We sell kitchen appliances to builders and to households that are replacing a cooker hood.
We need a microwave oven that hangs over the cooktop and also does the work of the extractor hood and the cooktop light.

1. It fits a 762 mm gap between wall cabinets, under a cabinet 305 mm deep (325 mm with its doors). It is at most 480 mm high and reaches at most 500 mm from the wall, handle included.
2. Two people hang it, on the wall and from the cabinet above. Mass: 32 kg at most.
3. It runs from a 120 V, 60 Hz, 15 A socket and puts at least 900 W into the food.
4. The cavity holds at least 40 litres. A 270 mm plate turns in it, with up to 4 kg of food and dish.
5. The door hinges on the left, opens at least 80 degrees and stops by itself. A pull of 15 to 40 N opens it. The open door survives 90 N at the handle against its stop, and 120 N hung on the handle.
6. Leakage and door interlocks meet 21 CFR 1030.10. A 3 mm rod must not defeat the concealed interlock, and a welded interlock must leave the oven dead.
7. The cook can see the food with the door shut.
8. Half a litre spilled inside must not reach anything electrical.
9. The hood recirculates as delivered. The installer can turn it to an 83 x 254 mm duct, upward or backward. All filters come out with the oven in place.
10. If the cooktop overheats the unit, the hood starts by itself.
11. Volume: 300,000 a year.
12. The maker is a general appliance works with presses, machining, casting, moulding, welding, painting and assembly. It buys from the usual suppliers of motors, electrics, glass, extrusions, springs and circuit boards.

# The design

**An oven and a chimney in one gap**

The gap gives me the width: 760 mm leaves 1 mm a side. A cavity of 535 x 241 x 349 mm holds 45 litres. The question is where the transformer, magnetron and capacitor go.

Above the cavity they would free the full width for food. But the hood's blower needs that space, and so does its way forward to the grille. Even at the 480 mm height limit there would be only about 175 mm over the cavity, and a 90 mm transformer would block half of it. So the electrics stand in a bay 175 mm wide on the right, behind the control panel, and the case stays 435 mm high.

A 4 W LED behind a lens in the bottom panel lights the cooktop; its brightness there is still to be measured. Fumes pass two grease filters of 270 x 130 mm underneath. They rise through a 47 mm passage left of the cavity and another behind the electrics, and enter a double centrifugal blower. An axial fan would be simpler, but it builds little pressure against a charcoal pad or a long duct. The blower throws the air forward through the charcoal and out of the top of the grille. For a duct, the installer lifts the blower out through the top, turns it, and opens two knockouts of 94 x 44 mm that match its outlets. A standard collar, which the installer screws over them, takes the 83 x 254 mm duct. One opening of the full duct size would let air fall back into the blower's suction.

The electrics need clean air of their own. The cabinet doors end 32.5 mm behind the oven's front plate, so I put the cooling slots between 6 and 30 mm behind it. At about 70 % efficiency the magnetron loses some 430 W. At an estimated 0.65 m3/min, which carries 12.5 W/K, the air warms by about 34 K in its fins. A thermostat closing at 56 C sits on the bay's floor, over the fumes and ahead of the cooling fan, and starts the hood.

**Microwaves in, and none out**

At 2,450 MHz the wavelength is 122 mm. The waveguide is 80 mm wide and its opening into the ceiling 70 mm across, both over half a wavelength.

For the door seal I weigh a contact gasket against a choke. A gasket must touch all round, and grease and wear spoil it. A choke works across a gap. The door's steel frame has a flat land 0.5 mm off the front plate at the hinges, and a toothed channel round it. The teeth are 22 mm deep with an 8 mm lip, 30 mm against a quarter wave of 30.6 mm.

The window is a 0.6 mm steel screen with 2.5 mm holes at 5.5 mm pitch. That is 19 % open. Holes of 1.5 mm at 2.2 mm would be 42 % open, but need about 17,000 holes instead of 2,736.

Two hooks on a sliding latch of 1.6 mm spring steel hold the door. Their noses climb ramps, then drop down a 45 degree slope that draws the land in. The spring gives 10 N at rest and 15 N at the crest (1.12 N/mm, compressed 9 and 13 mm). With friction I estimate a pull of 23 to 35 N. The hooks stand 0.8 mm high, because the door will hang a little low.

The lower hook works a lever on two switches. It first opens the monitor switch, and 1.5 mm of door travel later closes the door-sensing switch. The third, primary switch hides behind the upper ramp, where only the dropping hook presses it. With the door open, the monitor lies across the line between primary switch and relays, so a welded primary switch alone blows the 20 A fuse. Across the transformer, it would take a welded relay as well. As the door opens, the primary switch lets go within about 1 mm of travel and the monitor closes after 2.5 mm or more, so sound switches leave the fuse whole.

**Stopping the door**

The handle is 585 mm from the pivot. Against the stop, 90 N makes 52.7 Nm. The stop pins run 15 mm from the pivot, so they take 3,510 N together, or 1,755 N each. A 6 mm pin then sees 62 MPa in shear, but about 207 MPa in bending, 2.5 mm from its bracket, and twice that if one stop touches first. The pin's strength class has to be chosen for that. Hinges are 3 mm and door brackets 4 mm S355. Each bracket has a lip behind the land, so that the blow goes into the land too and not only into the frame's thin rim.

Hanging 120 N on the open handle also loads the mounting. The handle is then 961 mm from the wall, and the cabinet bolts 254 mm: 454 N at the bolts. Since the handle stands far left of both bolts, the left one takes about twice that, near 1 kN with its share of the oven's weight. M6 carries it easily, but its nut sits under a 1 mm partition flange, 8.5 mm from the web. The bending of that flange has to be worked out, and a stiffener added if it yields. Tabs on a wall plate carry the back.

**A floor that holds soup**

The tray is 305 mm across, with a flat that takes a 270 mm plate. It rolls on three rollers in a 20 mm well, and a coupler turns it. A motor shaft through a plain hole would drain spills into the motor, so the hole sits on a boss 8 mm high, under the roller ring's hub. Rollers of 14 mm carry ring and tray over it. The tray holds about 0.3 litres. Up to the hole, the well holds 3.14 x 152 x 152 x 8 mm3 = 0.58 litres, less 0.02 for boss, ring and rollers: 0.56 litres. A 6 mm boss would leave 2 mm more over the food, but let liquid in after 0.4 litres.

**What 300,000 a year asks of the shapes**

Folded sheet pieces come from progressive dies: one gauge each, 12 mm weld flanges, holes clear of bends. Sheet is 0.6 mm for the wrapper, side walls and bulkhead, 0.8 mm for floor, ceiling and back, and 1 mm for the front plate; that keeps the mass down. Floor, back, bottom panel, waveguide and door frame are drawn, and any holes are pierced afterwards. The wrapper is about 1.6 m long when flat, too long for our dies, so it is turret-punched and folded.

Door panel, control housing and grille are flame-retardant ABS; scrolls, fan and air guide are polypropylene. Hooks are formed through windows that the skins and keypad hide. Near the heat I use PPS for the coupler and PPSU for ring and rollers.

I buy the magnetron (1,000 W), transformer, motors, switches, thermostats, lamps, filters, glass and cord, and design to their mounting faces.

**Order of assembly**

The cavity and chassis are welded and coated first. Then come turntable motor, waveguide cover and oven lamp, and after them, through the open right side, the high-voltage parts, latch board and cooling fan. The door drops on to the lower hinge; the upper hinge is set in its slots and screwed down, and the door's rear cover clips on. The control panel hooks on, the wrapper slides on from behind, and the blower goes in from above. Bottom panel, filters and grille close the case. Interlocks and earth are tested before the turntable goes in, and leakage afterwards, with water on the tray.

**Against the brief**

1. Size: met. 760 mm wide, 437 mm high over the cord's grip, 451 mm from wall to handle.
2. Mass: met by estimate, 26 to 28 kg; to be weighed. The mounting is to be load-tested.
3. Supply: not shown yet. An estimated 1,700 W is 14.2 A at a power factor of 1, but 15.1 A at 0.94. The transformer's losses and power factor are needed from its maker; above 15 A, another transformer must be chosen. Output rests on the magnetron's rating and the match of the feed; to be tested.
4. Cavity and plate: met, 45 litres and 270 mm. The 4 kg load is to be tested.
5. Door: opens 90 degrees, met. The pull is to be tested; it depends on grease, and a dry latch would take 45 N or more. That is over the 40 N allowed, so the spring must be softened, or the grease proved to last. Handle loads are to be tested, at 100 N and 140 N for some margin; I expect a set of about 0.1 mm at the land from a hard blow. The 4 mm brackets are bent to a tight 3.2 mm radius and the 3 mm hinges to 2.4 mm, which plain S355 may not take without cracks; they need a cold-forming grade such as S355MC, or a larger radius.
6. Leakage, interlocks and rod: to be tested, with each switch and relay welded in turn. A welded primary switch blows the fuse. The fuse can't see a welded relay or door-sensing switch, so the board, which the model shows without its components, has two power relays in series and watches them. Before each start it checks that no voltage passes the first relay, then closes that one and checks that none passes the second. If either has welded, the board stops the oven for good, even after a power cut. If the door-sensing switch reads shut while the primary switch is open, the board stops the oven until it has seen the door-sensing switch open, and remembers this too through a power cut. A welded switch never opens, so the oven stays dead. A cloth that holds the door about 1 mm ajar gives the same reading, but then opening the door frees the oven.
7. View: to be tested. The coarse screen and a lamp shining through small holes make it dim. If the food can't be made out, the screen must go to the 1.5 mm holes.
8. Spill: met for half a litre spilled on the tray, since tray and well hold about 0.86 litres together. If it all runs down beside the tray, the well alone holds 0.56 litres before the hole. With only 0.06 litres to spare, this is to be tested by pouring half a litre beside the tray.
9. Duct: the collar fits both ways, but the knockouts have only 39 % of the duct's area, so flow is to be tested; if it is too low, scroll outlets and knockouts must grow. Filters: met; the grease filters unclip, and the charcoal is behind two screws.
10. Automatic hood: fitted, to be tested. With the hood on high, flow through the cavity may stall, and when ducted reverse, so that steam leaves through the electrics' bay. While the oven cooks, the board therefore holds the hood to its low speed, which costs extraction. Whether the bay stays dry at that speed is to be tested, both ducted and recirculating; if it doesn't, the blower motor needs a slower winding. If the thermostat closes meanwhile, the board ends the cooking and runs the hood on high.
11. Volume: the dies and moulds suit it. Turret-punching the wrapper and screen is the slow step, and needs several machines; how many must be worked out from the punching times.

These tests hold up the release: the mounting and handle loads, the leakage, the rod, the welded contacts, the half litre beside the tray, and the dry bay with the hood on low. A failure in any of them can end in a falling oven, a shock, a fire or stray microwaves.

design.py (build123d, millimetres) builds the pieces and their assembly, and ends with product, the parts list, where each made piece names the folder of its shop programs. Its other words: bodies: what moves as one, the first standing still; joins: how the copies of a body hold; joints: a tree, each at 0 in the pose drawn; flexible: thin and springy; stops: copies that meet at the end of a range; couples: gears, screws, belts and cables; followers: pushed along until they touch; springs: their two ends; cables: drawn only; order: each copy with the way it comes from, and how far; show: about six seconds of the product at work; stands: false if it is held, hung or bolted down; mounted: what a wall, door or bench holds; planet: wheels on a carrier; carries: the load of its use; yearly: how many are made in a year; spec: the ratings, loads, sizes and flows of such a product. Part 1 of 3:

FILE: design.py
from math import cos, degrees, radians, sin, sqrt, tan

from build123d import *


# Case. Its datum lies under the middle of the front plate's face.
WIDTH, HEIGHT, FOOT = 760, 435, 21
DEPTH = 350
THIN, SHEET, PLATE, STRIP, HEAVY, THICK = 0.6, 0.8, 1, 1.6, 3, 4  # sheet gauges
WALL, DRAFT, LAP = 2.2, 0.6, 12  # moulded wall, its draft, and the weld flange
CLEAR, PILOT, SMALL_PILOT, M4, M4_CLEAR = 4, 2.7, 2.3, 4, 4.5  # holes for 3.5 and 2.9 tapping screws and for M4
SIDE, TOP, BACK = WIDTH / 2 - THIN, HEIGHT - THIN, DEPTH - SHEET  # inside faces
PLATE_TOP = 345
LANCE, LANCE_Y, LANCE_Z = (30, 11, 1.9), 9.5, (90, 185, 280)  # the wrapper's hooks: width, length, step
RETURN_W, COLLAR_H = 16, 0.7  # the wrapper's flanges, and the collars that take screws in them
PASS_X, RETURN_X = SIDE - LANCE[2] - 0.3, WIDTH / 2 - RETURN_W - 2  # what its hooks and bottom flanges pass as it slides on

# Cavity
CAVITY_W, CAVITY_H, CAVITY_X, FLOOR_Z = 535, 241, -64, 63
LEFT, RIGHT = CAVITY_X - CAVITY_W / 2, CAVITY_X + CAVITY_W / 2
ROOF_Z, CAVITY_Z, CAVITY_Y = FLOOR_Z + CAVITY_H, FLOOR_Z + CAVITY_H / 2, DEPTH / 2
DECK_Z, DECK_X = ROOF_Z + SHEET, (LEFT - LAP - 1.5, SIDE - 1)
BAY_X = RIGHT + SHEET + LAP + 2
BACK_PANS = [((CAVITY_X, 187), (312, 86, 15)), ((CAVITY_X, 120), (394, 34, 15))]
WALL_PAN = ((-35, -38), (196, 100, 12), 1.8)  # embosses: place, flat top, height
LATCH_DIMPLE, GRILLE_DIMPLE, KNOCKOUT_STEP = ((7.5,), -2), ((8,), -2.4), 0.3
FILM_T, KEYPAD_T, GUIDE_COVER_T = 0.25, 0.5, 1
VENT_D, VENT_PITCH = 3, 5
EXHAUST_AT, LAMP_HOLES_AT, LAMP_FILM = (-245, 60), (174, 50), (64, 66, 4)
GUIDE_X, GUIDE_Y, GUIDE_W, GUIDE_H, RIVETS = (-159, 310), 160, 80, 36, [(-46, 0), (46, 0)]  # waveguide
FEED = (44, 70, 6)  # its opening into the cavity, over half a wavelength across the guide

# Turntable
TRAY_D, WELL_D, WELL_DEEP = 305, 328, 20
WELL_Z = FLOOR_Z - WELL_DEEP
BOSS_D, BOSS_H = 36, 8  # keeps half a litre in the well out of the drive hole
ROLLER_D, ROLLER_W, ROLLER_R, AXLE_D = 14, 6, 100, 4
TRAY_Z = WELL_Z + ROLLER_D
BRACKET_H, MOTOR_EARS = 8.8, [(-29, 12), (29, 12)]
MOTOR_Z = WELL_Z - SHEET - BRACKET_H
HUB_D, LOBE_R, LOBE_W, DRIVE_D, DRIVE_FLAT = 12, 24, 8, 7, 2.2
TRAY_LAG = 1.35  # degrees until the lobes drive it

# Door and control panel. Their pieces have x across, y up, and z out from the front plate.
FRONT, RIM, GLASS_T, TAPE = 40, 29, 3, 0.5
GROWTH = 1  # room for the plastic to grow in its steel skin
SKIN_IN = FRONT - THIN
PANEL_WALL = 2.8
PANEL_BACK, GLASS_SEAT = SKIN_IN - PANEL_WALL, FRONT - GLASS_T - TAPE
SEAT_BACK = GLASS_SEAT - PANEL_WALL
SPLIT_X, LEDGE_X, DOOR_FOOT, DOOR_LEFT = 260, 249, 19, -379
BAND, KEYPAD_X = (76, 371), (264, 363)
GLASS_X = -335
COVER_FACE, COVER_RIM, COVER_X, COVER_Y, COVER_KNEE = 1.5, 33.6, (-375.5, 247), (22.6, 378), 344
CATCH_X, CATCH_W, CATCH_Z, BARB = (-280, -130, 20, 170), 14, 31, 0.8
LAND, LAND_GAP, WINDOW = (558, 266, 14), 0.5, (432, 172, 8)
CHOKE_Z, CHOKE_H, CHOKE = 26, 22, (586, 290)
TOOTH_W, TOOTH_PITCH, TOOTH_LIP = 18, 24, 8
FRAME_SCREWS = [(i * 11 * TOOTH_PITCH, j * 152.5) for i in (-1, 0, 1) for j in (-1, 1)]
SCREEN, SCREEN_Z = (454, 192), 15.4
SCREEN_HOLES, SCREEN_D, SCREEN_PITCH = (76, 36), 2.5, 5.5
HANDLE_AT, HANDLE_W, HANDLE_T, HANDLE_R, HANDLE_RISE = (215, sum(BAND) / 2), 24, 14, 232, 53
HANDLE_Z, HANDLE_SCREW = GLASS_SEAT + 4, 132
HANDLE_HOLE = (M4, 8.3), (3.3, 9.5)  # thread and tapping drill, with their depths
HANDLE_SCREWS = [(HANDLE_AT[0], HANDLE_AT[1] + s * HANDLE_SCREW) for s in (-1, 1)]
DISPLAY_AT, DISPLAY, DISPLAY_Z = (314, 299.5), (56, 27), 31
DISPLAY_SCREWS = [(DISPLAY_AT[0] + s * 34, DISPLAY_AT[1]) for s in (-1, 1)]
BOARD, BOARD_R, BOARD_AT, BOARD_Z, BOARD_T = (100, 170), 2, (320, 185), 27, 1.6
BOARD_HOLES = [(i * 45, j * 80) for i in (-1, 1) for j in (-1, 0, 1)]
MAINS_TABS = {name: (32, y) for name, y in (("N", -68), ("L", -52), ("COOKTOP", -36), ("LAMP", -22), ("FAN", -8), ("HIGH", 6), ("LOW", 13),
                                            ("MOTORS", 20), ("PRIMARY", 36), ("POWER", 54))}
EARTH_TAB = (316, BAND[0])
SOCKETS = {"display": (-42, -48), "door": (-14, 66), "keys": (-27, 76)}
HATCH, PANEL_SCREW, PANEL_LUG_T, TAIL_Z = (264, 368, 70, 301), (241, 357), 2.4, 88
PANEL_HOOKS = [(285, HATCH[2]), (347, HATCH[2]), (347, 326)]

# Hinges
PIVOT_X, PIVOT_OUT, HINGE_Z = -370, 19, (27.5, 332.5)
PIN_D, PIN_L, PIN_HEAD, PIN_TIGHT, PIN_PLAY = 6, 8, (9, 1.8), 0.06, 0.2
STOP_R, STOP_ANGLE, SWING, THRUST_T = 15, 33, 90, 0.8
STOP_AT = (STOP_R * cos(radians(STOP_ANGLE)), STOP_R * sin(radians(STOP_ANGLE)))
BRACKET_Z = (HINGE_Z[0] + HEAVY + THRUST_T, HINGE_Z[1] - HEAVY - 1)
BRACKET_OUT, EAR_HOLES = CHOKE_Z + SHEET, [(0, 0), STOP_AT]
BRACKET_LIP = 13  # lies behind the door's land
HINGE_R, HINGE_WEB, HINGE_LIFT = 2.4, LEFT - 0.5 - PIVOT_X, 3.2  # bend radius, place of the web, and the lift that frees the upper pins
HINGE_EDGE, HINGE_SCREWS, HINGE_SLOT, SEAT_END = HINGE_WEB - HINGE_R - HEAVY, [(18, 38), (18, 86)], (4.2, 7, 2), 95

# Latch and interlocks
SLOT_X, SLOT, SLOT_Z, LATCH_SCREW_Z = 227, (18, 10), (94, 273), (116.5, 250.5)
LATCH_SCREW_END = 11
LATCH_X, NOSE_R, NOSE_Y, NOSE_DROP, SHANK = 231.5, 2.5, 17.35, 2, 2
DRAW_IN = LAND_GAP - 0.1  # the latch draws the land on to the front plate; the rest is their paint
SHUT, SHUT_Y = SWING + degrees(DRAW_IN / (LATCH_X - PIVOT_X)), NOSE_Y + DRAW_IN
CREST, SHUT_LIFT, NOSE_PRESS = 4.1, 1.4, 1.8  # lift of the latch on its ramps and behind them, and how far a nose presses the primary switch
SAG = 0.8  # the hooks stand this much high, since the door hangs low on its hinges
KEEPERS, KEEPER_WASHER = [(LATCH_X + STRIP + 4.2, CAVITY_Z + s * 64) for s in (-1, 1)], (4.3, 12, 1)
LATCH_FOOT, LATCH_TOP, LATCH_LIFT, LATCH_BAR = 78, 320, 5.5, (24, 32.5)
KEEPER_Z = LATCH_BAR[0] - 0.1
SPRING_D, SPRING_WIRE, SPRING_L, SPRING_FREE, SPRING_COILS = 7.5, 0.8, 24, 33, 12
FINGER, LEVER_UP, LEVER_W, LEVER_PEG, LEVER_REST = (1.6, 22.3), 20.8, 10, 6, -20
SWITCH_T, SWITCH_HOLES, BUTTON = 10.3, [(2.8, -20), (13.1, 2.2)], 2.9  # V3 micro switch
HEEL, HEEL_PRESS, TAIL, TAIL_PRESS = (3.1, -14), 2, (7.2, 5.5), 2.2  # where the lever meets a button with the door shut, and how far it presses it
NO_TABS, NC_TABS = (-4, -15), (-4, -20)  # of a normally open and a normally closed switch
LEVER_AT = (SHUT_Y + NOSE_R + FINGER[0], SLOT_Z[0] + LEVER_UP)
SENSING = Pos(*LEVER_AT) * Pos(HEEL[0] + BUTTON - HEEL_PRESS, HEEL[1])
MONITOR = Pos(*LEVER_AT) * Pos(TAIL[0], TAIL[1] + BUTTON - TAIL_PRESS) * Rot(0, 0, 90)
# The primary switch is the concealed one: its button lies behind the upper ramp and below its crest, where only the dropping hook can press it
PRIMARY = Pos(SHUT_Y + 0.15, SLOT_Z[1] - NOSE_DROP - NOSE_R + SHUT_LIFT + NOSE_PRESS - BUTTON, SWITCH_T) * Rot(0, 0, -90) * Rot(180, 0, 0)

# Grille, hood and electrics
GRILLE_X, GRILLE_OUT, GRILLE_KNEE, GRILLE_TOP, GRILLE_LUGS = (-337, 248.5), 28, 395, 428, [(-184, 11), (184, 11)]
GRILLE_FINS, GRILLE_TIES = [*(11.5 * i for i in range(-28, 20)), 228, 237], [x for x, y in GRILLE_LUGS]
DUCT_Y, BULKHEAD_Y, BULKHEAD_X, PARTITION_X = 262, 228, -326, (-154, 130)
WALL_OFF = 7.5  # from the back to the wall, with room for the heads of 1/4 inch lag screws
NUT_AT = (8.5, DEPTH + WALL_OFF - 254)  # from each partition, and 10 inches from the wall for a 12 inch cabinet
BLOWER_Y, BLOWER_Z, SCROLL_X, SCROLL_L, WHEEL_D, WHEEL_L = 288, DECK_Z + THIN + 54, 29, 98, 84, 86  # the motor's brackets stand on the bulkhead's foot
SCROLL_SCREWS, BLOWER_SCREWS = [(-49, -45.5), (50.5, 58)], [(0, 335), (0, 390)]
DUCTED_SCREWS = [(375 - z, 0) for x, z in BLOWER_SCREWS]  # where they hold the blower once it is turned to blow upward
SHAFT_D, SHAFT_FLAT = 6, 2
INLETS, INLET = [(200 + 8 * i, 18) for i in range(22)], (5, 24, 1)  # cooling air; they lie ahead of the cabinet and over closed ceiling
SHAFT_X, DAM_Y, DAM_H = 250, 38, 8  # the opening that takes this air down, behind a dam against drips
OUTLETS, OUTLET = [(272 + 8 * i, 120) for i in range(13)], (4, 80, 1)
MOUTH, MOUTH_UP, MOUTH_X = (SCROLL_L - 4, 44), 40.5, [s * (SCROLL_X + SCROLL_L / 2) for s in (-1, 1)]  # the scrolls' outlets
MOUTHS, KNOCKOUTS = [(x, BLOWER_Z + MOUTH_UP) for x in MOUTH_X], [(x, BACK - 65 + MOUTH_UP) for x in MOUTH_X]  # blowing forward or back, and up
ADAPTOR_HOLES = [(-140, 341.5), (140, 341.5)]  # for a duct the installer screws a 3 1/4 x 10 inch collar with damper over the knockouts
LID_SCREWS = [(x, 424) for x, y in ADAPTOR_HOLES]  # they also hold that collar for a wall duct
WRAPPER_SCREWS = [(s * 371, z) for s in (-1, 1) for z in (120, 330)]
PAN_SCREWS = [(-320, 7.5), (320, 7.5), *((x, DEPTH - 7.5) for x in (-345, -115, 115, 345))]
SIDE_SCREWS = [(s * 371, y) for s in (-1, 1) for y in (7.5, DEPTH - 7.5)]  # through the bottom panel into the wrapper
PAN_Z, FILTER, FILTERS = 1.5, (270, 130), [(-200, 125), (200, 125)]
LENS_AT, LENS, LENS_Z, LENS_SCREWS = (-20, 270), (100, 50), 6.5, [(0, -32), (0, 32)]
TAB_X, TAB_Z = (-260, 260), 36  # wall plate
SHROUD_Y, FAN_AT, FAN_D, FAN_SCREWS = 76.4, (296, 225), 112, [(-22, 0), (22, 0)]
VANE = [(10, 5, 0.4), (14, 7, 0.8), (28, 13, 6), (52, 20, 7)]  # radius, half width, rise
SHROUD_SCREWS = [(272, 296), (348, 296)]
AIR_GUIDE, AIR_GUIDE_SCREWS = (231, 361, 160, GUIDE_Y - 40.4 - SHROUD_Y), [(224, 200), (368, 200)]  # left, right, bottom, depth
MAGNETRON_X, MAGNETRON_EARS = 285, [(i * 17, j * 57) for i in (-1, 1) for j in (-1, 1)]
TRANSFORMER_AT, TRANSFORMER_FEET = (305, 180), [(i * 44, j * 43) for i in (-1, 1) for j in (-1, 1)]
CAN, CAN_AT, STRAP_SCREWS, STRAP_GAP = (52, 32, 90), (300, 215), [(-35, 0), (35, 0)], 0.3
HOLDER_EARS, HOLDER_H = [(9, -16), (9, 16)], 18
COOKTOP_LAMP_AT, OVEN_LAMP_AT = (35, 270), (213, LAMP_HOLES_AT[1])
MAINS_FILTER_AT, MAINS_FILTER_EARS = (262, 395), [(-44, 0), (44, 0)]
RUN_CAP_AT, EARTH_AT, CORD_AT, CORD_D = (165, 415), (345, 375), (345, 180), 9.3
FLOOR_STAT_AT, HOOD_STAT_AT, MAGNETRON_STAT, CAVITY_STAT_AT = (262, 52), (300, 26), (-16, -31), (-262, 101)
FLOOR_BUSH_AT, BULKHEAD_BUSH_AT, PARTITION_BUSH_AT, BUSH_D = (232, 236), (185, 360), (95, 330), 14
NUT_H, LOCK_T = 3.5, 0.9  # M4 weld nut and lock washer


# ---- Features that many pieces share

def outline(*corners):
    """A profile through corners (x, y) or (x, y, radius)."""
    clockwise = sum((b[0] - a[0]) * (b[1] + a[1]) for a, b in zip(corners, corners[1:] + corners[:1])) > 0
    with BuildSketch() as profile:
        Polygon(*[corner[:2] for corner in corners[::-1 if clockwise else 1]], align=None)
        for x, y, radius in (corner for corner in corners if len(corner) == 3):
            fillet(profile.vertices().sort_by_distance((x, y, 0))[0], radius)
    return profile.sketch


def rects(points, w, h, r=0):
    with BuildSketch() as profile, Locations(*points):
        RectangleRounded(w, h, r) if r else Rectangle(w, h)
    return profile.sketch


def rect(x0, x1, y0, y1, r=0):
    return rects([((x0 + x1) / 2, (y0 + y1) / 2)], abs(x1 - x0), abs(y1 - y0), r)


def discs(points, d):
    with BuildSketch() as profile, Locations(*points):
        Circle(d / 2)
    return profile.sketch


def flatted(d, flat):
    return discs(O, d) - rect(flat, d, -d, d)


def shifted(points, by):
    return [(x + by[0], y + by[1]) for x, y in points]


def perforated(profile, centre, columns, rows, d=VENT_D, pitch=VENT_PITCH):
    """The profile with a staggered field of holes."""
    face = profile.face()
    field = [(pitch * (i - columns / 2 + 0.25 + j % 2 / 2), pitch * sin(radians(60)) * (j - (rows - 1) / 2)) for i in range(columns) for j in range(rows)]
    return Face(face.outer_wire(), [*face.inner_wires(), *(Wire.make_circle(d / 2, Plane(p)) for p in shifted(field, centre))])


def prisms(profile, z0, z1, draft=0, on=Plane.XY):
    """The profile extruded from z0 to z1, narrowing by draft on the way."""
    solids = [Solid.extrude_taper(f, (0, 0, abs(z1 - z0)), draft) if draft else Solid.extrude(f, (0, 0, abs(z1 - z0))) for f in profile.faces()]
    return [on.location * Pos(0, 0, z0) * (solid if z1 > z0 else solid.mirror(Plane.XY)) for solid in solids]


def pad(profile, z0, z1, draft=0, on=Plane.XY):
    add(prisms(profile, z0, z1, draft, on))


def pocket(profile, z0, z1, draft=0, on=Plane.XY):
    add(prisms(profile, z0, z1, draft, on), mode=Mode.SUBTRACT)


def turned(*corners, at=Location()):
    """A body turned about z, from its corners (r, z)."""
    with BuildPart() as body:
        revolve(Plane.XZ * outline(*corners), Axis.Z)
    return at * body.part


def flange(a, b, t, h, lip=0, r=None):
    """A flange whose outer face stands on the line a-b, with the sheet (z = 0 to t) on its left.
    h: outer height, down if negative. lip: a second leg, outward if positive. The sheet ends r + t short of the line."""
    r, run = r or t, Vector(b) - Vector(a)
    end = (h if h > 0 else t + h) - (t / 2 if h > 0 else -t / 2) * bool(lip)
    with BuildSketch() as section:
        with BuildLine():
            FilletPolyline((-r - t - 1, t / 2), (-t / 2, t / 2), (-t / 2, end), *[(lip, end)] * bool(lip), radius=r + t / 2)
        trace(line_width=t)
    return Plane(a, x_dir=(run.Y, -run.X, 0), z_dir=-run).location * Solid.extrude(section.face(), (0, 0, -run.length))


def emboss(at, top, h, t):
    """An emboss with walls at 45 degrees and a flat top (d,) or (l, w, r); down if h is negative."""
    foot = discs([at], top[0] + 2 * abs(h)) if len(top) == 1 else rects([at], top[0] + 2 * abs(h), top[1] + 2 * abs(h), top[2] + abs(h))
    outer, inner = (t, 0) if h > 0 else (0, t)
    pad(foot, outer, outer + h, 45)
    pocket(foot, inner, inner + h, 45)


def press_form(blank, steps, t, skin, radius=None):
    """All that lies under a pressing's lower face (skin 0) or upper face (skin t). A step is (centre, size, from z, to z, slope)."""
    radius = radius or 3 * t
    with BuildPart() as form:
        pad(blank, -70, steps[0][2] + skin)
        for centre, size, start, end, slope in steps:
            z, rise = start + skin, end - start
            grow = skin * tan(radians(45 - slope / 2)) * (1 if rise > 0 else -1)
            profile = discs([centre], size[0] + 2 * grow) if len(size) == 1 else rects([centre], size[0] + 2 * grow, size[1] + 2 * grow, size[2] + grow)
            (pad if rise > 0 else pocket)(profile, z, z + rise, slope)
            reach = profile.bounding_box()
            for level, r in ((max(z, z + rise), radius + skin), (min(z, z + rise), radius + t - skin)):
                rim = form.edges().filter_by_position(Axis.Z, level - 0.01, level + 0.01).filter_by(lambda e: e.bounding_box().size.Z < 0.01)
                fillet(rim.filter_by_position(Axis.X, reach.min.X - 0.1, reach.max.X + 0.1).filter_by_position(Axis.Y, reach.min.Y - 0.1, reach.max.Y + 0.1), r)
    return form.part


def pressing(form, t, trim):
    """The sheet between the two faces of a form, trimmed to a profile."""
    add(form(t))
    add(form(0), mode=Mode.SUBTRACT)
    add(prisms(trim, -50, 50), mode=Mode.INTERSECT)


O = [(0, 0)]


# ---- Welded cavity and chassis

def make_front_plate():
    t, edge, mouth = PLATE, SIDE - 2 * PLATE, PIVOT_X + 34.5
    low, high, lug = HINGE_Z[0] - 0.3, HINGE_Z[1] - HEAVY - 0.3, PANEL_SCREW[0] + 1
    top = HINGE_Z[1] + HINGE_LIFT + 0.2  # the upper slot is 1.5 higher, so that its hinge lifts off the pins
    with BuildPart() as plate:
        pad(outline((-edge, FOOT + 2 * t), (edge, FOOT + 2 * t), (edge, PLATE_TOP - 2 * t), (-edge, PLATE_TOP - 2 * t), (-edge, top), (mouth, top, 1),
                    (mouth, high, 1), (-edge, high), (-edge, low + 5.2), (mouth, low + 5.2, 1), (mouth, low, 1), (-edge, low)), 0, t)
        add([flange((-RETURN_X, FOOT), (RETURN_X, FOOT), t, -14), flange((edge, PLATE_TOP), (lug + 13, PLATE_TOP), t, -LAP), flange((lug - 13, PLATE_TOP), (-edge, PLATE_TOP), t, -LAP),
             flange((lug + 10, PLATE_TOP), (lug - 10, PLATE_TOP), t, -LAP, lip=20),  # takes the control panel's screw
             flange((SIDE, FOOT + 4), (SIDE, PLATE_TOP - 4), t, -LAP), flange((-SIDE, ROOF_Z - 4), (-SIDE, FLOOR_Z + 4), t, -LAP)])
        for z in LATCH_SCREW_Z:
            emboss((SLOT_X, z), *LATCH_DIMPLE, t)
        pocket(rects([(CAVITY_X, CAVITY_Z)], CAVITY_W, CAVITY_H, 3) + rects([(SLOT_X, z) for z in SLOT_Z], *SLOT, 1) + rect(*HATCH, 6), 0, t)
        pocket(discs([(SLOT_X, z) for z in LATCH_SCREW_Z], CLEAR) + rects(shifted(PANEL_HOOKS[2:], (0, 6)), 16, 12, 1), -3, t)
        pocket(discs([PANEL_SCREW], PILOT), -LAP, 0)
        pocket(discs([(x, t - y) for x, y in PAN_SCREWS[:2]], PILOT), -FOOT - t, -FOOT, on=Plane.XZ)
    return plate.part


def back_plate_form(skin):
    return press_form(rect(-480, 480, -50, 550), [((0, FOOT + 240), (860, 480, 20), 24, 0, 0), *((at, size, 0, -3, 45) for at, size in BACK_PANS)], SHEET, skin)


def back_plate_holes():  # two slots hang on the wall plate's tabs; the knockouts for a wall duct hang on four webs each
    slits = rects(MOUTHS, MOUTH[0] + 3, MOUTH[1] + 3, 2.5) - rects(MOUTHS, *MOUTH, 1) - rects(MOUTHS, 3, 60) - rects(MOUTHS, 110, 3)
    return discs(WRAPPER_SCREWS + LID_SCREWS, PILOT) + discs(BLOWER_SCREWS, M4_CLEAR) + rects([(x, TAB_Z + PLATE - 4) for x in TAB_X], 42, 8, 1) + slits

def make_back_plate():
    notches = [rect(-WIDTH, GRILLE_X[0] + 1.5, PLATE_TOP - 2, 2 * TOP, 2), *(rect(s * RETURN_X, s * WIDTH, 0, FOOT + 6, 2) for s in (-1, 1))]  # the wrapper's flanges pass
    with BuildPart() as plate:
        pressing(back_plate_form, SHEET, rect(-PASS_X, PASS_X, FOOT - 1, TOP - 0.3) - notches)
        pocket(rect(-SIDE, SIDE, 0, FOOT + 6), LAP + 2, 30)  # the bottom flange is trimmed to length
        pocket(back_plate_holes(), 0, SHEET)
        pocket(discs([(x, DEPTH - y) for x, y in PAN_SCREWS[2:]], PILOT), -FOOT - SHEET, -FOOT, on=Plane.XZ)
    return plate.part


def floor_form(skin):
    middle = (DECK_X[1] - SHEET - 400, (PLATE + BACK) / 2)
    return press_form(rect(-480, 480, -60, 410), [(middle, (800, BACK - PLATE - 2 * SHEET, 10), -24, 0, 0),
                                                  ((CAVITY_X, CAVITY_Y), (WELL_D,), 0, -WELL_DEEP, 35), ((CAVITY_X, CAVITY_Y), (BOSS_D,), -WELL_DEEP, BOSS_H - WELL_DEEP, 45)], SHEET, skin)


def floor_holes():
    holes = discs([(CAVITY_X, CAVITY_Y)], HUB_D + 1) + discs([FLOOR_BUSH_AT], BUSH_D) + discs([FLOOR_STAT_AT, HOOD_STAT_AT], PILOT)
    return holes + discs(shifted(TRANSFORMER_FEET, TRANSFORMER_AT), M4_CLEAR) + rect(BAY_X + 4, DECK_X[1] - 12, DUCT_Y + 16, BACK - 10, 6)

def make_cavity_floor():
    with BuildPart() as floor:
        pressing(floor_form, SHEET, rect(DECK_X[0], SIDE, 0, DEPTH))
        pocket(rect(-SIDE, SIDE, 0, DEPTH) - rect(-SIDE, BAY_X, 6, DEPTH - 6), -30, -LAP - 2)  # the flanges are trimmed to length
        pocket(floor_holes(), -30, 1)
    return floor.part


def make_cavity_wall(vented):
    t, x, y = THIN, (BACK - PLATE) / 2, CAVITY_H / 2
    sheet = rect(2 * t - x, x - 2 * t, 2 * t - y, y - 2 * t, 1)
    with BuildPart() as wall:
        pad(perforated(sheet, (-5, 70), 18, 14) if vented else sheet, 0, t)
        add([flange((2.5 - x, -y), (x - 2.5, -y), t, LAP), flange((x, 2.5 - y), (x, y - 18), t, LAP),
             flange((x - 4, y), (4 - x, y), t, LAP), flange((-x, y - 18), (-x, 2.5 - y), t, LAP)])
        emboss(*WALL_PAN, t)
    return wall.part


def make_left_wall():
    return make_cavity_wall(vented=False)


def make_right_wall():
    return make_cavity_wall(vented=True)


def make_ceiling():
    t, (x0, x1), front, rear = SHEET, DECK_X, PLATE + 2 * SHEET, BACK - 2 * SHEET
    sheet = outline((x0, front, 1), (x1, front, 1), (x1, DUCT_Y + 14, 2), (BAY_X, DUCT_Y + 14, 4), (BAY_X, rear, 1), (x0, rear, 1))
    sheet -= rect(SHAFT_X, x1 - 10, DAM_Y - 2 * t, SHROUD_Y + 2 * t, 2)  # cooling air
    sheet -= rects([(CAVITY_X, GUIDE_Y)], *FEED) + discs(shifted(RIVETS, (CAVITY_X, GUIDE_Y)), 4)  # feed
    sheet -= discs([(MAGNETRON_X, GUIDE_Y)], 22) + discs(shifted(MAGNETRON_EARS, (MAGNETRON_X, GUIDE_Y)), M4_CLEAR) + discs(shifted(HOLDER_EARS, OVEN_LAMP_AT), CLEAR)
    with BuildPart() as ceiling:
        pad(perforated(perforated(sheet, EXHAUST_AT, 20, 14), LAMP_HOLES_AT, 10, 13), 0, t)  # moist air and lamp
        add([flange((LEFT, PLATE), (x1 - 14, PLATE), t, LAP + 1), flange((BAY_X - 4, BACK), (x0 + 4, BACK), t, LAP + 1),
             flange((SHAFT_X + 4, SHROUD_Y), (AIR_GUIDE[1] - 4, SHROUD_Y), t, -16), flange((x1 - 14, DAM_Y), (SHAFT_X + 4, DAM_Y), t, DAM_H)])
        pocket(discs([(x, z - ROOF_Z) for x, z in SHROUD_SCREWS], PILOT), -SHROUD_Y - t, -SHROUD_Y, on=Plane.XZ)
    return ceiling.part


def make_lamp_film():  # keeps steam from the lamp and the electrics
    with BuildPart() as film:
        pad(rects(O, *LAMP_FILM), 0, FILM_T)
    return film.part


def waveguide_form(skin):
    length = GUIDE_X[1] - GUIDE_X[0]
    return press_form(rects(O, length + 160, 240), [(O[0], (length, GUIDE_W, 30), 0, GUIDE_H, 4)], THIN, skin, radius=4)


def make_waveguide():
    with BuildPart() as guide:
        pressing(waveguide_form, THIN, rects(O, GUIDE_X[1] - GUIDE_X[0] + 2 * LAP, GUIDE_W + 2 * LAP, 30 + LAP))
    return guide.part


def make_waveguide_cover():
    with BuildPart() as cover:
        pad(rects(O, 110, FEED[1] + 20, 6) - discs(RIVETS, 4), 0, GUIDE_COVER_T)
    return cover.part


def make_duct_wall():  # parts the electrics from the hood's passage; the transformer's cooling air leaves by its slots
    t, x0, x1, (strap, diode) = SHEET, RIGHT + THIN, PASS_X, shifted(STRAP_SCREWS, CAN_AT)
    with BuildPart() as wall:
        pad(rect(x0 + 2 * t, x1, FLOOR_Z + 2 * t, ROOF_Z - 2 * t, 1), 0, t)
        add([flange((BAY_X, FLOOR_Z), (x1 - 3, FLOOR_Z), t, -LAP), flange((x1 - 3, ROOF_Z), (BAY_X, ROOF_Z), t, -LAP),
             flange((x0, ROOF_Z - 18), (x0, FLOOR_Z + 18), t, -LAP)])
        pocket(discs([strap], PILOT) + discs([diode], M4_CLEAR) + rects(OUTLETS, *OUTLET), 0, t)
    return wall.part


BULKHEAD_NUTS = [RUN_CAP_AT, EARTH_AT, *shifted(MAINS_FILTER_EARS, MAINS_FILTER_AT)]


def make_bulkhead():  # parts the blower's inlets from its outlets
    t, x1, top = THIN, SIDE - 2, TOP - 0.4
    with BuildPart() as bulkhead:
        pad(rect(BULKHEAD_X + 2 * t, x1, DECK_Z + 2 * t, top, 1), 0, t)
        add([flange((BULKHEAD_X + 6, DECK_Z), (-20, DECK_Z), t, -LAP), flange((20, DECK_Z), (x1 - 6, DECK_Z), t, -LAP),
             flange((BULKHEAD_X, top - 2), (BULKHEAD_X, DECK_Z + 3), t, BULKHEAD_Y - 14)])
        pocket(rects(MOUTHS, *MOUTH, 3), 0, t)
        pocket(discs(BULKHEAD_NUTS, M4_CLEAR) + discs([BULKHEAD_BUSH_AT], BUSH_D), 0, t)
    return bulkhead.part


def make_partition():
    t, low, rear, guide = PLATE, DECK_Z + 2 * PLATE, BULKHEAD_Y - 2 * PLATE, DECK_Z + GUIDE_H + 2
    with BuildPart() as partition:
        pad(outline((3, low, 1), (GUIDE_Y - 43, low, 1), (GUIDE_Y - 40, guide, 4), (GUIDE_Y + 40, guide, 4), (GUIDE_Y + 43, low, 1), (rear, low, 1), (rear, TOP - 2 * t, 1),
                    (13, TOP - 2 * t, 1), (13, PLATE_TOP - 3, 1), (3, PLATE_TOP - 3, 1)), 0, t)
        add([flange((20, DECK_Z), (GUIDE_Y - 56, DECK_Z), t, LAP), flange((BULKHEAD_Y, DECK_Z + 20), (BULKHEAD_Y, TOP - 20), t, LAP),
             flange((rear - 4, TOP), (17, TOP), t, 24), flange((PLATE, PLATE_TOP - 5), (PLATE, DECK_Z + 15), t, LAP)])
        pocket(discs([PARTITION_BUSH_AT], BUSH_D), 0, t)
        pocket(discs([NUT_AT[::-1]], 7), -TOP, t - TOP, on=Plane.XZ)
    return partition.part


def hinge_arm(*tail):
    """An arm through the front plate, with the pivot's hole and the stop pin's track, whose end stops the door."""
    end = STOP_ANGLE - SWING + degrees((PIN_PLAY - PIN_TIGHT / 2) / STOP_R)
    with BuildSketch() as stop_track:
        SlotArc(Edge.make_circle(STOP_R, start_angle=end, end_angle=STOP_ANGLE + 3), PIN_D + 2 * PIN_PLAY)
    arm = outline((-8, -3, 6), (-3, -17, 3), (6.5, -17), (8.3, -12.5), (16, 0), (13, 9), (20, 13, 4), (HINGE_EDGE, 14, 2), *tail, (-8, PIVOT_OUT + 11, 6))
    return arm - discs(O, PIN_D + PIN_TIGHT + PIN_PLAY) - stop_track.sketch


def hinge_web(reach, rear):
    """A web with a tab on the front plate and a foot on the floor or ceiling, which lies reach away."""
    t, r, way, plate = HEAVY, HINGE_R, int(reach / abs(reach)), PIVOT_OUT + PLATE
    side = Plane((HINGE_WEB, 0, t * (way < 0)), x_dir=(0, 0, 1), z_dir=(-1, 0, 0))
    return [flange((HINGE_WEB, plate + r + t), (HINGE_WEB, rear), t, reach, lip=-13, r=r), side * flange(*[(way * 7, plate), (way * 18, plate)][::way], t, 36, r=r)]


def make_lower_hinge():
    rear = 80
    with BuildPart() as hinge:
        pad(hinge_arm((HINGE_EDGE, rear), (HINGE_EDGE - 10, rear, 2)), 0, HEAVY)
        add(hinge_web(FLOOR_Z - SHEET - HINGE_Z[0], rear))
    return hinge.part


def make_upper_hinge():  # its slots set the door's land to the front plate, and their flanks take the blow of the stop
    with BuildPart() as hinge:
        pad(hinge_arm((HINGE_EDGE, SEAT_END, 3), (8, SEAT_END, 3)) - rects(HINGE_SCREWS, *HINGE_SLOT), 0, HEAVY)
    return hinge.part


def make_hinge_seat():
    with BuildPart() as seat:
        pad(outline((6, PIVOT_OUT + 3, 3), (HINGE_EDGE, PIVOT_OUT + 3, 1.5), (HINGE_EDGE, SEAT_END), (6, SEAT_END, 3)) - discs(HINGE_SCREWS, M4), 0, HEAVY)
        add(hinge_web(DECK_Z - HINGE_Z[1] + HEAVY, SEAT_END))
    return seat.part


def make_motor_bracket():
    t = SHEET
    with BuildPart() as bracket:
        pad(rect(2 * t - 40, 40 - 2 * t, -16, 28) - discs(O, HUB_D + 2) - discs(MOTOR_EARS, PILOT), 0, t)
        add([flange((40, -8), (40, 28), t, BRACKET_H, lip=LAP), flange((-40, 28), (-40, -8), t, BRACKET_H, lip=LAP)])
    return bracket.part


# ---- Outer case

def lance(s):
    """The section of a hook in the wrapper's side s: it steps in, and runs forward behind the front plate's flange."""
    (_, l, h), x, root, k = LANCE, WIDTH / 2, LANCE_Y + LANCE[1] / 2, THIN / 2 * tan(radians(22.5))
    tip = root - l + h * (sqrt(2) - 1)
    section = ((x, root + 1), (x, root - k), (x - h, root - h - k), (x - h, tip), (SIDE - h, tip), (SIDE - h, root - h + k), (SIDE, root + k), (SIDE, root + 1))
    return outline(*[(s * u, v) for u, v in section])


def make_wrapper():  # it slides on from behind; each side hooks into the front plate and is screwed at the back and underneath
    t, r, x, drop, (w, l, _) = THIN, 1.2, WIDTH / 2, HEIGHT - FOOT, LANCE
    with BuildPart() as wrapper:
        pad(rect(r + t - x, x - r - t, 2 * t, DEPTH - t) - rect(-145, 145, BULKHEAD_Y - 2, DEPTH + 9), 0, t)  # blower pocket
        for s in (-1, 1):
            add(flange(*[(s * x, 2 * t), (s * x, DEPTH - t)][::s], t, 2 * t - drop, r=r))
            side = Plane((s * x, 0, 0), x_dir=(0, 0, s), z_dir=(-s, 0, 0))
            add(side * flange(*[(-s * 4, DEPTH + t), (s * (8 - drop), DEPTH + t)][::s], t, RETURN_W if s > 0 else 48))  # the left one covers the back plate's notch
            add(side * flange(*[(s * (t - drop), DEPTH - 2), (s * (t - drop), 2)][::s], t, RETURN_W))
            pocket(rects([(s * (z - TOP), LANCE_Y) for z in LANCE_Z], w, l), 0, t, on=side)
            add([hook for z in LANCE_Z for hook in prisms(lance(s), z - TOP - w / 2, z - TOP + w / 2)])
        pad(discs(SIDE_SCREWS, PILOT + t), 2 * t - drop, 2 * t - drop + COLLAR_H)
        pocket(discs(SIDE_SCREWS, PILOT), -drop, 3 - drop)
        left = Plane((-x, 0, 0), x_dir=(0, 0, -1), z_dir=(1, 0, 0))
        add(left * flange((4, 0), (TOP - PLATE_TOP - 0.5, 0), t, x + GRILLE_X[0] - 0.5))  # flat end beside the grille
        for at in GRILLE_LUGS:
            emboss(at, *GRILLE_DIMPLE, t)
        pocket(discs(GRILLE_LUGS, CLEAR) + discs([(p + NUT_AT[0], NUT_AT[1]) for p in PARTITION_X], 8) + discs([CORD_AT], BUSH_D), -3, t)
        pocket(rects(INLETS, *INLET), 0, t)
        pocket(discs(shifted(WRAPPER_SCREWS, (0, -TOP)), CLEAR), -DEPTH - t, -DEPTH, on=Plane.XZ)
    return wrapper.part


def make_blower_plate():
    t, knockout = THIN, rects(KNOCKOUTS, *MOUTH)
    with BuildPart() as plate:
        pad(rect(-160, 160, BULKHEAD_Y - 10, BACK, 2) - discs(ADAPTOR_HOLES, PILOT), 0, t)
        add([flange((x + 13, DEPTH + t), (x - 13, DEPTH + t), t, -20) for x in (-143, 143)])
        pad(knockout, -KNOCKOUT_STEP, 0)
        pocket(knockout, t - KNOCKOUT_STEP, t)
        pocket(discs(shifted(LID_SCREWS, (0, -HEIGHT)), CLEAR), -DEPTH - t, -DEPTH, on=Plane.XZ)
    return plate.part


def bottom_panel_form(skin):
    middle, step, floor = (0, DEPTH / 2), -12, PAN_Z + THIN - FOOT
    return press_form(rects([middle], 900, 490), [(middle, (752, 320, 16), 0, step, 12), (middle, (736, 304, 16), step, floor, 20),
                                                  ((0, LENS_AT[1]), (190, 96, 16), floor, floor + LENS_Z - PAN_Z, 45)], THIN, skin)


def bottom_panel_holes():
    holes = rects(FILTERS, *FILTER, 4) + rects([(LENS_AT[0] - 5, LENS_AT[1])], LENS[0] - 10, LENS[1], 4)
    return holes + discs(PAN_SCREWS + SIDE_SCREWS + shifted(HOLDER_EARS, COOKTOP_LAMP_AT), CLEAR) + discs(shifted(LENS_SCREWS, LENS_AT), M4_CLEAR)


def make_bottom_panel():
    with BuildPart() as panel:
        pressing(bottom_panel_form, THIN, rect(-SIDE, SIDE, 1, DEPTH, 4))
        pocket(bottom_panel_holes(), -30, 1)
    return panel.part


def make_wall_plate():
    t = PLATE
    with BuildPart() as plate:
        pad(rect(-360, 360, TAB_Z + 2 * t, TAB_Z + 58, 3) - discs([(40 * i, TAB_Z + 32) for i in range(-8, 9)], 7), 0, t)
        for x in TAB_X:
            add(flange((x - 20, TAB_Z), (x + 20, TAB_Z), t, WALL_OFF + 4, lip=-6))
    return plate.part


def make_lamp_lens():
    with BuildPart() as lens:
        pad(rects([(-5, 0)], LENS[0], LENS[1] + 26, 6), 0, -2, 1)
        pocket(discs(LENS_SCREWS, M4_CLEAR), -2, 0)
    return lens.part


GRILLE_SLOPE = (GRILLE_OUT - 1) / (GRILLE_KNEE - PLATE_TOP)


def grille_trough(inset):
    """The grille's body, or the room that lies inset from its faces."""
    (x0, x1), out = GRILLE_X, GRILLE_OUT + 0.4
    slope = outline((-1 + inset * 1.15, PLATE_TOP), (-1 + inset * 1.15 - 90 * GRILLE_SLOPE, PLATE_TOP + 90), (40, PLATE_TOP + 90), (40, PLATE_TOP))
    with BuildPart() as trough:
        pad(rect(x0 + inset, x1 - inset, inset - out, 30), GRILLE_TOP, PLATE_TOP, DRAFT)
        add(prisms(slope, x0 - 1, x1 + 1, on=Plane.YZ), mode=Mode.INTERSECT)
    return trough.part


def make_vent_grille():
    (x0, x1), lug_top = GRILLE_X, TOP + GRILLE_DIMPLE[1]
    with BuildPart() as grille:
        pad(rects([(x, -14.5) for x in GRILLE_FINS if x not in GRILLE_TIES], 2.9, 32), PLATE_TOP, GRILLE_TOP, DRAFT)  # fins that keep fingers out
        pad(rects([(x, -11.5) for x in GRILLE_TIES], 3.1, 39), PLATE_TOP, GRILLE_TOP, DRAFT)
        add(grille_trough(1), mode=Mode.INTERSECT)
        add((grille_trough(0) - grille_trough(WALL)) & prisms(rect(x0 - 5, x1 + 5, -40, 2.45), GRILLE_TOP, PLATE_TOP, DRAFT)[0])
        pad(rects([(x, 0.7 - GRILLE_OUT) for x in GRILLE_TIES], 22, 2), GRILLE_TOP, lug_top, DRAFT)  # finger tabs
        pad(discs(GRILLE_LUGS, 11.8), PLATE_TOP, lug_top, DRAFT)  # screw posts, which flank the charcoal filter
        add(grille_post_cores(), mode=Mode.SUBTRACT)
        pocket(discs(GRILLE_LUGS, PILOT), lug_top - 10, lug_top)
    return grille.part


def grille_post_cores():
    return prisms(discs(GRILLE_LUGS, 7.6), PLATE_TOP, TOP - 12, DRAFT)


# ---- Door

def door_frame_form(skin):
    land, screen = CHOKE_Z - LAND_GAP, CHOKE_Z + SHEET - SCREEN_Z
    ledge = (land + screen) / 2
    return press_form(rects(O, 760, 470), [(O[0], (LAND[0] - 2 * SHEET, LAND[1] - 2 * SHEET, LAND[2]), 0, land, 1),
                                           (O[0], (516, 234, 22), land, ledge, 45), (O[0], (480, 208, 20), ledge, screen, 45)], SHEET, skin)


def door_frame_holes():  # round at the latch, and slots elsewhere for the panel to grow in
    return rects(O, *WINDOW) + discs(FRAME_SCREWS[4:], CLEAR) + rects(FRAME_SCREWS[:4], CLEAR + 2.5, CLEAR, 1.9)


def bracket_notches():
    return rects([(-LAND[0] / 2 - 21.5, s * (LAND[1] / 2 + 24)) for s in (-1, 1)], 40, 40, 2)


def make_door_frame():
    with BuildPart() as frame:
        pressing(door_frame_form, SHEET, rects(O, CHOKE[0] - 2, CHOKE[1] - 2, 8) - bracket_notches() + rects([(u, v * 0.98) for u, v in FRAME_SCREWS], 14, 16, 2))
        pocket(door_frame_holes(), -1, 30)
    return frame.part


def make_door_screen():
    with BuildPart() as screen:
        pad(perforated(rects(O, *SCREEN), O[0], *SCREEN_HOLES, SCREEN_D, SCREEN_PITCH), 0, THIN)
    return screen.part


def make_door_film():
    with BuildPart() as film:
        pad(rects(O, WINDOW[0] - 2, WINDOW[1] - 2, WINDOW[2]), 0, FILM_T)
    return film.part


def make_choke():
    t, x, y, half = SHEET, CHOKE[0] / 2, CHOKE[1] / 2, TOOTH_W / 2
    across, upright = ([i * TOOTH_PITCH for i in range(-n, n + 1)] for n in (11, 5))
    teeth = [((u + s * half, s * y), (u - s * half, s * y)) for s in (-1, 1) for u in across] + [((s * x, v - s * half), (s * x, v + s * half)) for s in (-1, 1) for v in upright]
    with BuildPart() as choke:
        pad(rect(2 * t - x, x - 2 * t, 2 * t - y, y - 2 * t, 2) - rects(O, LAND[0] + 8, LAND[1] + 8, 18) - bracket_notches(), 0, t)
        add([flange(a, b, t, -CHOKE_H, lip=-TOOTH_LIP) for a, b in teeth])
    return choke.part

def make_door_bracket(way):  # an ear for the pins, a web on the door frame's rim, and a flange whose lip takes the blow of the stop into the land
    t, r, out, wall = THICK, 3.2, BRACKET_OUT - PIVOT_OUT, CAVITY_X - LAND[0] / 2 + SHEET + 0.35 - PIVOT_X
    left, right = -6, wall - r
    ear = outline((left, -out - t - 1), (left, r - out), (left - 1.2, 0, 8), (left, 6, 6), (7, 15.2, 4), (20, 15.2, 4), (right, 4, 4), (right, -out - t - 1))
    up = Plane((0, 0, -out), x_dir=(1, 0, 0), z_dir=(0, 1, 0))
    with BuildPart() as bracket:
        add(flange(*[(left - 3, 0), (right + 3, 0)][::way], t, -28, r=r))
        add(prisms(ear, -20, 20, on=up), mode=Mode.INTERSECT)
        pad(rect(left, right, way * (r + t), way * 72), 0, t)
        add(flange(*[(wall + t, way * 34), (wall + t, way * 72)][::way], t, LAND_GAP + SHEET - BRACKET_OUT - t, lip=BRACKET_LIP, r=r))
        pocket(discs(EAR_HOLES, PIN_D), -t, t, on=up)
    return bracket.part


def make_lower_bracket():
    return make_door_bracket(1)


def make_upper_bracket():
    return make_door_bracket(-1)


def make_hinge_pin():  # greased like the latch before the door is hung
    r, (d, h) = (PIN_D + PIN_TIGHT) / 2, PIN_HEAD
    return turned((0, h), (d / 2, h, 0.5), (d / 2, 0), (r, 0), (r, 0.5 - PIN_L), (r - 0.4, -PIN_L), (0, -PIN_L))

def make_latch():  # its bar is greased in the forks and under the keeper washers, with a PAO grease that is safe for ABS
    rear, front = (-depth for depth in LATCH_BAR)
    middle, tip = (rear + front) / 2, LATCH_TOP + SPRING_L - LATCH_LIFT
    with BuildPart() as latch:
        pad(rect(front, rear, LATCH_FOOT, LATCH_TOP, 1) + rect(middle - 2.6, middle + 2.6, LATCH_TOP - 3, tip, 1.5), 0, STRIP)
        for z in SLOT_Z:
            nose = z - NOSE_DROP
            pad(rect(rear - 3, -1, nose - 9, nose + 10, 1), 0, STRIP)
            pad(Pos(0, nose + SAG) * (rect(-3, NOSE_Y, NOSE_R - SHANK, NOSE_R) + discs([(NOSE_Y, 0)], 2 * NOSE_R)), 0, STRIP)
    return latch.part


def make_latch_spring():
    return turned((SPRING_D / 2, 0), (SPRING_D / 2, SPRING_L), (SPRING_D / 2 - SPRING_WIRE, SPRING_L), (SPRING_D / 2 - SPRING_WIRE, 0))


PANEL_EDGES = (DOOR_LEFT, SPLIT_X - 1 - THIN - GROWTH, DOOR_FOOT + THIN, TOP - GROWTH)
PANEL_WINDOW = ([(CAVITY_X, CAVITY_Z)], WINDOW[0] - 6, WINDOW[1] - 6, 8)


def catch_windows():
    """Under each ledge that the choke cover's barbs catch."""
    return prisms(rects([(x, y + s * 0.05) for x in CATCH_X for y, s in zip(COVER_Y, (-1, 1))], CATCH_W + 2.2, 2.1), SKIN_IN, CATCH_Z - 0.1, DRAFT)


def top_band(x0, x1, y):
    """What is cut from the panel's rim where the door passes in front of the grille."""
    return prisms(outline((RIM - 1, 381), (RIM + 5.5, 391), (RIM + 5.5, y), (RIM - 1, y)), -x0, -x1, on=Plane.ZY)


def make_door_panel():
    x0, x1, y0, y1 = PANEL_EDGES
    bosses, bar = shifted(FRAME_SCREWS, (CAVITY_X, CAVITY_Z)), LATCH_X + STRIP
    with BuildPart() as panel:
        pad(rect(x0, x1, y0, y1, 1), RIM, SKIN_IN, DRAFT)
        pocket(rect(x0 + 2.4, x1 - 2, y0 + 2, y1 - 2, 1), RIM, PANEL_BACK, DRAFT)
        pad(rect(GLASS_X - PANEL_WALL, x1 - 1, BAND[0] - PANEL_WALL, BAND[1] + PANEL_WALL), PANEL_BACK, SEAT_BACK, DRAFT)
        pad(rect(LATCH_X + 1, bar + 1, LATCH_FOOT - 10, LATCH_FOOT - 1), PANEL_BACK, LATCH_BAR[1] - 5, DRAFT)  # gusset under the latch stop
        pocket(rect(GLASS_X, x1 + 5, *BAND), SKIN_IN, GLASS_SEAT, DRAFT)
        pocket(rects(*PANEL_WINDOW), GLASS_SEAT, SEAT_BACK)
        add(top_band(x0 + 2.4, x1 + 1, HEIGHT + 1), mode=Mode.SUBTRACT)
        pad(rect(x0, x0 + 2.4, y0, y1), RIM, 4, DRAFT)  # wall at the hinges
        pad(rects([(x0 + 5, CAVITY_Z + 55 * i) for i in (-1, 0, 1)], 8, 2), PANEL_BACK, COVER_FACE + 2.2, DRAFT)  # ribs behind the choke cover's free edge
        for z0, z1 in ((y0 - 1, BRACKET_Z[0] + 8), (BRACKET_Z[1] - 8, HINGE_Z[1] + HINGE_LIFT + 1)):
            pocket(rect(x0 - 2, x0 + 4, z0, z1), 3, RIM, DRAFT)
        pad(rects([(x, COVER_Y[1] + 1.45) for x in CATCH_X], CATCH_W + 6, 2.7), PANEL_BACK, RIM, DRAFT)
        pad(rects([(x, COVER_Y[0] - 1.15) for x in CATCH_X], CATCH_W + 2, 2), RIM, CATCH_Z - 0.1)
        add(catch_windows(), mode=Mode.SUBTRACT)
        pad(discs(bosses, 7.6), PANEL_BACK, CHOKE_Z + SHEET, DRAFT)
        pocket(discs(bosses, PILOT), CHOKE_Z, CHOKE_Z + 8.9)
        pocket(discs(HANDLE_SCREWS, M4_CLEAR), SEAT_BACK, GLASS_SEAT)
        for y in SLOT_Z:  # forks that guide the latch at its hooks
            pad(rect(LATCH_X - 1, bar + 1, y - 3, y + 3), SEAT_BACK, LATCH_BAR[1] + 0.3)
            pad(rect(LATCH_X - 2.2, LATCH_X - 0.2, y - 4, y + 4) + rect(bar + 0.2, bar + 2.4, y - 4, y + 4), SEAT_BACK, 18, DRAFT)
        pad(discs(KEEPERS, 7.6), SEAT_BACK, KEEPER_Z, DRAFT)  # washers on these keep the latch in
        pocket(discs(KEEPERS, PILOT), KEEPER_Z, SEAT_BACK)
        pad(rect(LATCH_X + 0.2, bar + 6, LATCH_FOOT - 2.1, LATCH_FOOT + 0.1), SEAT_BACK, LATCH_BAR[1] - 6, DRAFT)  # latch stop
        pad(rect(LATCH_X - 4.5, bar + 4.5, LATCH_TOP + SPRING_L - 0.15, LATCH_TOP + SPRING_L + 2.4), SEAT_BACK, LATCH_BAR[0] - 1, DRAFT)  # spring seat
        pad(rect(LATCH_X, bar, LATCH_TOP + SPRING_L + 1, LATCH_TOP + SPRING_L + 8), SEAT_BACK, LATCH_BAR[0] + 2, DRAFT)
    return panel.part


def cover_body(inset, x0):
    """The choke cover's body from x0 on, or the room that lies inset from its faces."""
    (y0, y1), rise = COVER_Y, (COVER_Y[1] - COVER_KNEE) / (RIM - COVER_FACE)
    knee = COVER_KNEE - inset * sqrt(1 + rise ** 2)
    with BuildPart() as body:
        pad(rect(x0 - 10, COVER_X[1] - inset, y0 + inset, y1 - inset, 3.5 - inset), COVER_RIM, COVER_FACE + inset, DRAFT)
        pocket(outline((COVER_FACE - 1, knee - rise), (COVER_FACE + 40, knee + 40 * rise), (COVER_FACE - 1, HEIGHT)), -x0 + 20, -WIDTH, on=Plane.ZY)
        pocket(rect(x0 - 20, x0, 0, HEIGHT), 0, FRONT)
    return body.part


def make_choke_cover():
    x0, back = COVER_X[0], COVER_FACE + 2
    with BuildPart() as cover:
        add(cover_body(0, x0))
        add(cover_body(2, x0 - 1), mode=Mode.SUBTRACT)
        pocket(rects([(CAVITY_X, CAVITY_Z)], LAND[0] + 2.4, LAND[1] + 2.4, LAND[2] + 2), COVER_FACE, back)
        pocket(rects([(LATCH_X + STRIP / 2, z - NOSE_DROP + (1 + LATCH_LIFT) / 2) for z in SLOT_Z], 3.4, 20 + LATCH_LIFT, 0.8), COVER_FACE, back)
        pocket(rects([(PIVOT_X, HINGE_Z[0] + HEAVY / 2), (PIVOT_X, HINGE_Z[1] - HEAVY / 2)], 71, HEAVY + 1.6, 1), COVER_FACE, back)
        for y, s in zip(COVER_Y, (-1, 1)):  # barbs
            for x in CATCH_X:
                pad(outline((CATCH_Z, y - s), (CATCH_Z, y + s * BARB), (CATCH_Z + 0.6, y + s * BARB), (COVER_RIM, y), (COVER_RIM, y - s)), -x - CATCH_W / 2, -x + CATCH_W / 2, on=Plane.ZY)
    return cover.part


def make_door_skin():
    t, (x0, x1, y0, y1) = THIN, PANEL_EDGES
    left, right, low, high = x0 - t, x1 + t + GROWTH, y0 - t, y1 + t + GROWTH
    with BuildPart() as skin:
        pad(rect(left + 2 * t, right - 2 * t, low + 2 * t, high - 2 * t) - rect(GLASS_X, right + 20, *BAND, 8), 0, t)
        add([flange((left + 2, low), (right - 2, low), t, -6), flange((right - 2, high), (left + 2, high), t, -5.5), flange((left, high - 12), (left, low + 2), t, -6),
             flange((right, low + 2), (right, BAND[0]), t, -5.5), flange((right, BAND[1]), (right, high - 12), t, -5.5)])
    return skin.part


def make_handle():
    centre = HANDLE_RISE - HANDLE_R - HANDLE_T / 2
    with BuildPart() as handle:
        revolve(Plane.ZX * rects([(centre + HANDLE_R, 0)], HANDLE_T, HANDLE_W, 5), Axis((0, 0, centre), (1, 0, 0)))
        split(bisect_by=Plane.XY)
        for d, depth in HANDLE_HOLE:
            pocket(discs([(0, -HANDLE_SCREW), (0, HANDLE_SCREW)], d), 0, depth)
    return handle.part


def make_door_glass():
    with BuildPart() as glass:
        pad(outline((GLASS_X + 1, BAND[0] + 1, 8), (SPLIT_X - 1.5, BAND[0] + 1), (SPLIT_X - 1.5, BAND[1] - 1), (GLASS_X + 1, BAND[1] - 1, 8)) - discs(HANDLE_SCREWS, 11), 0, GLASS_T)
    return glass.part


def make_glass_tape():
    x0, x1, y0, y1 = GLASS_X + 4, SPLIT_X - 6, BAND[0] + 4, BAND[1] - 4
    with BuildPart() as tape:
        pad(rect(x0, x1, y0, y1, 6) - rect(x0 + 10, x1 - 10, y0 + 6, y1 - 6), 0, TAPE)
    return tape.part


# ---- Latch board: x runs back from the front plate, y up

SWITCH_SCREWS = [tuple((place * Pos(*hole)).position)[:2] for place in (SENSING, MONITOR, PRIMARY) for hole in SWITCH_HOLES]


def switch_screw_cores():
    return prisms(discs(SWITCH_SCREWS, SMALL_PILOT), 0, -8.8, DRAFT)
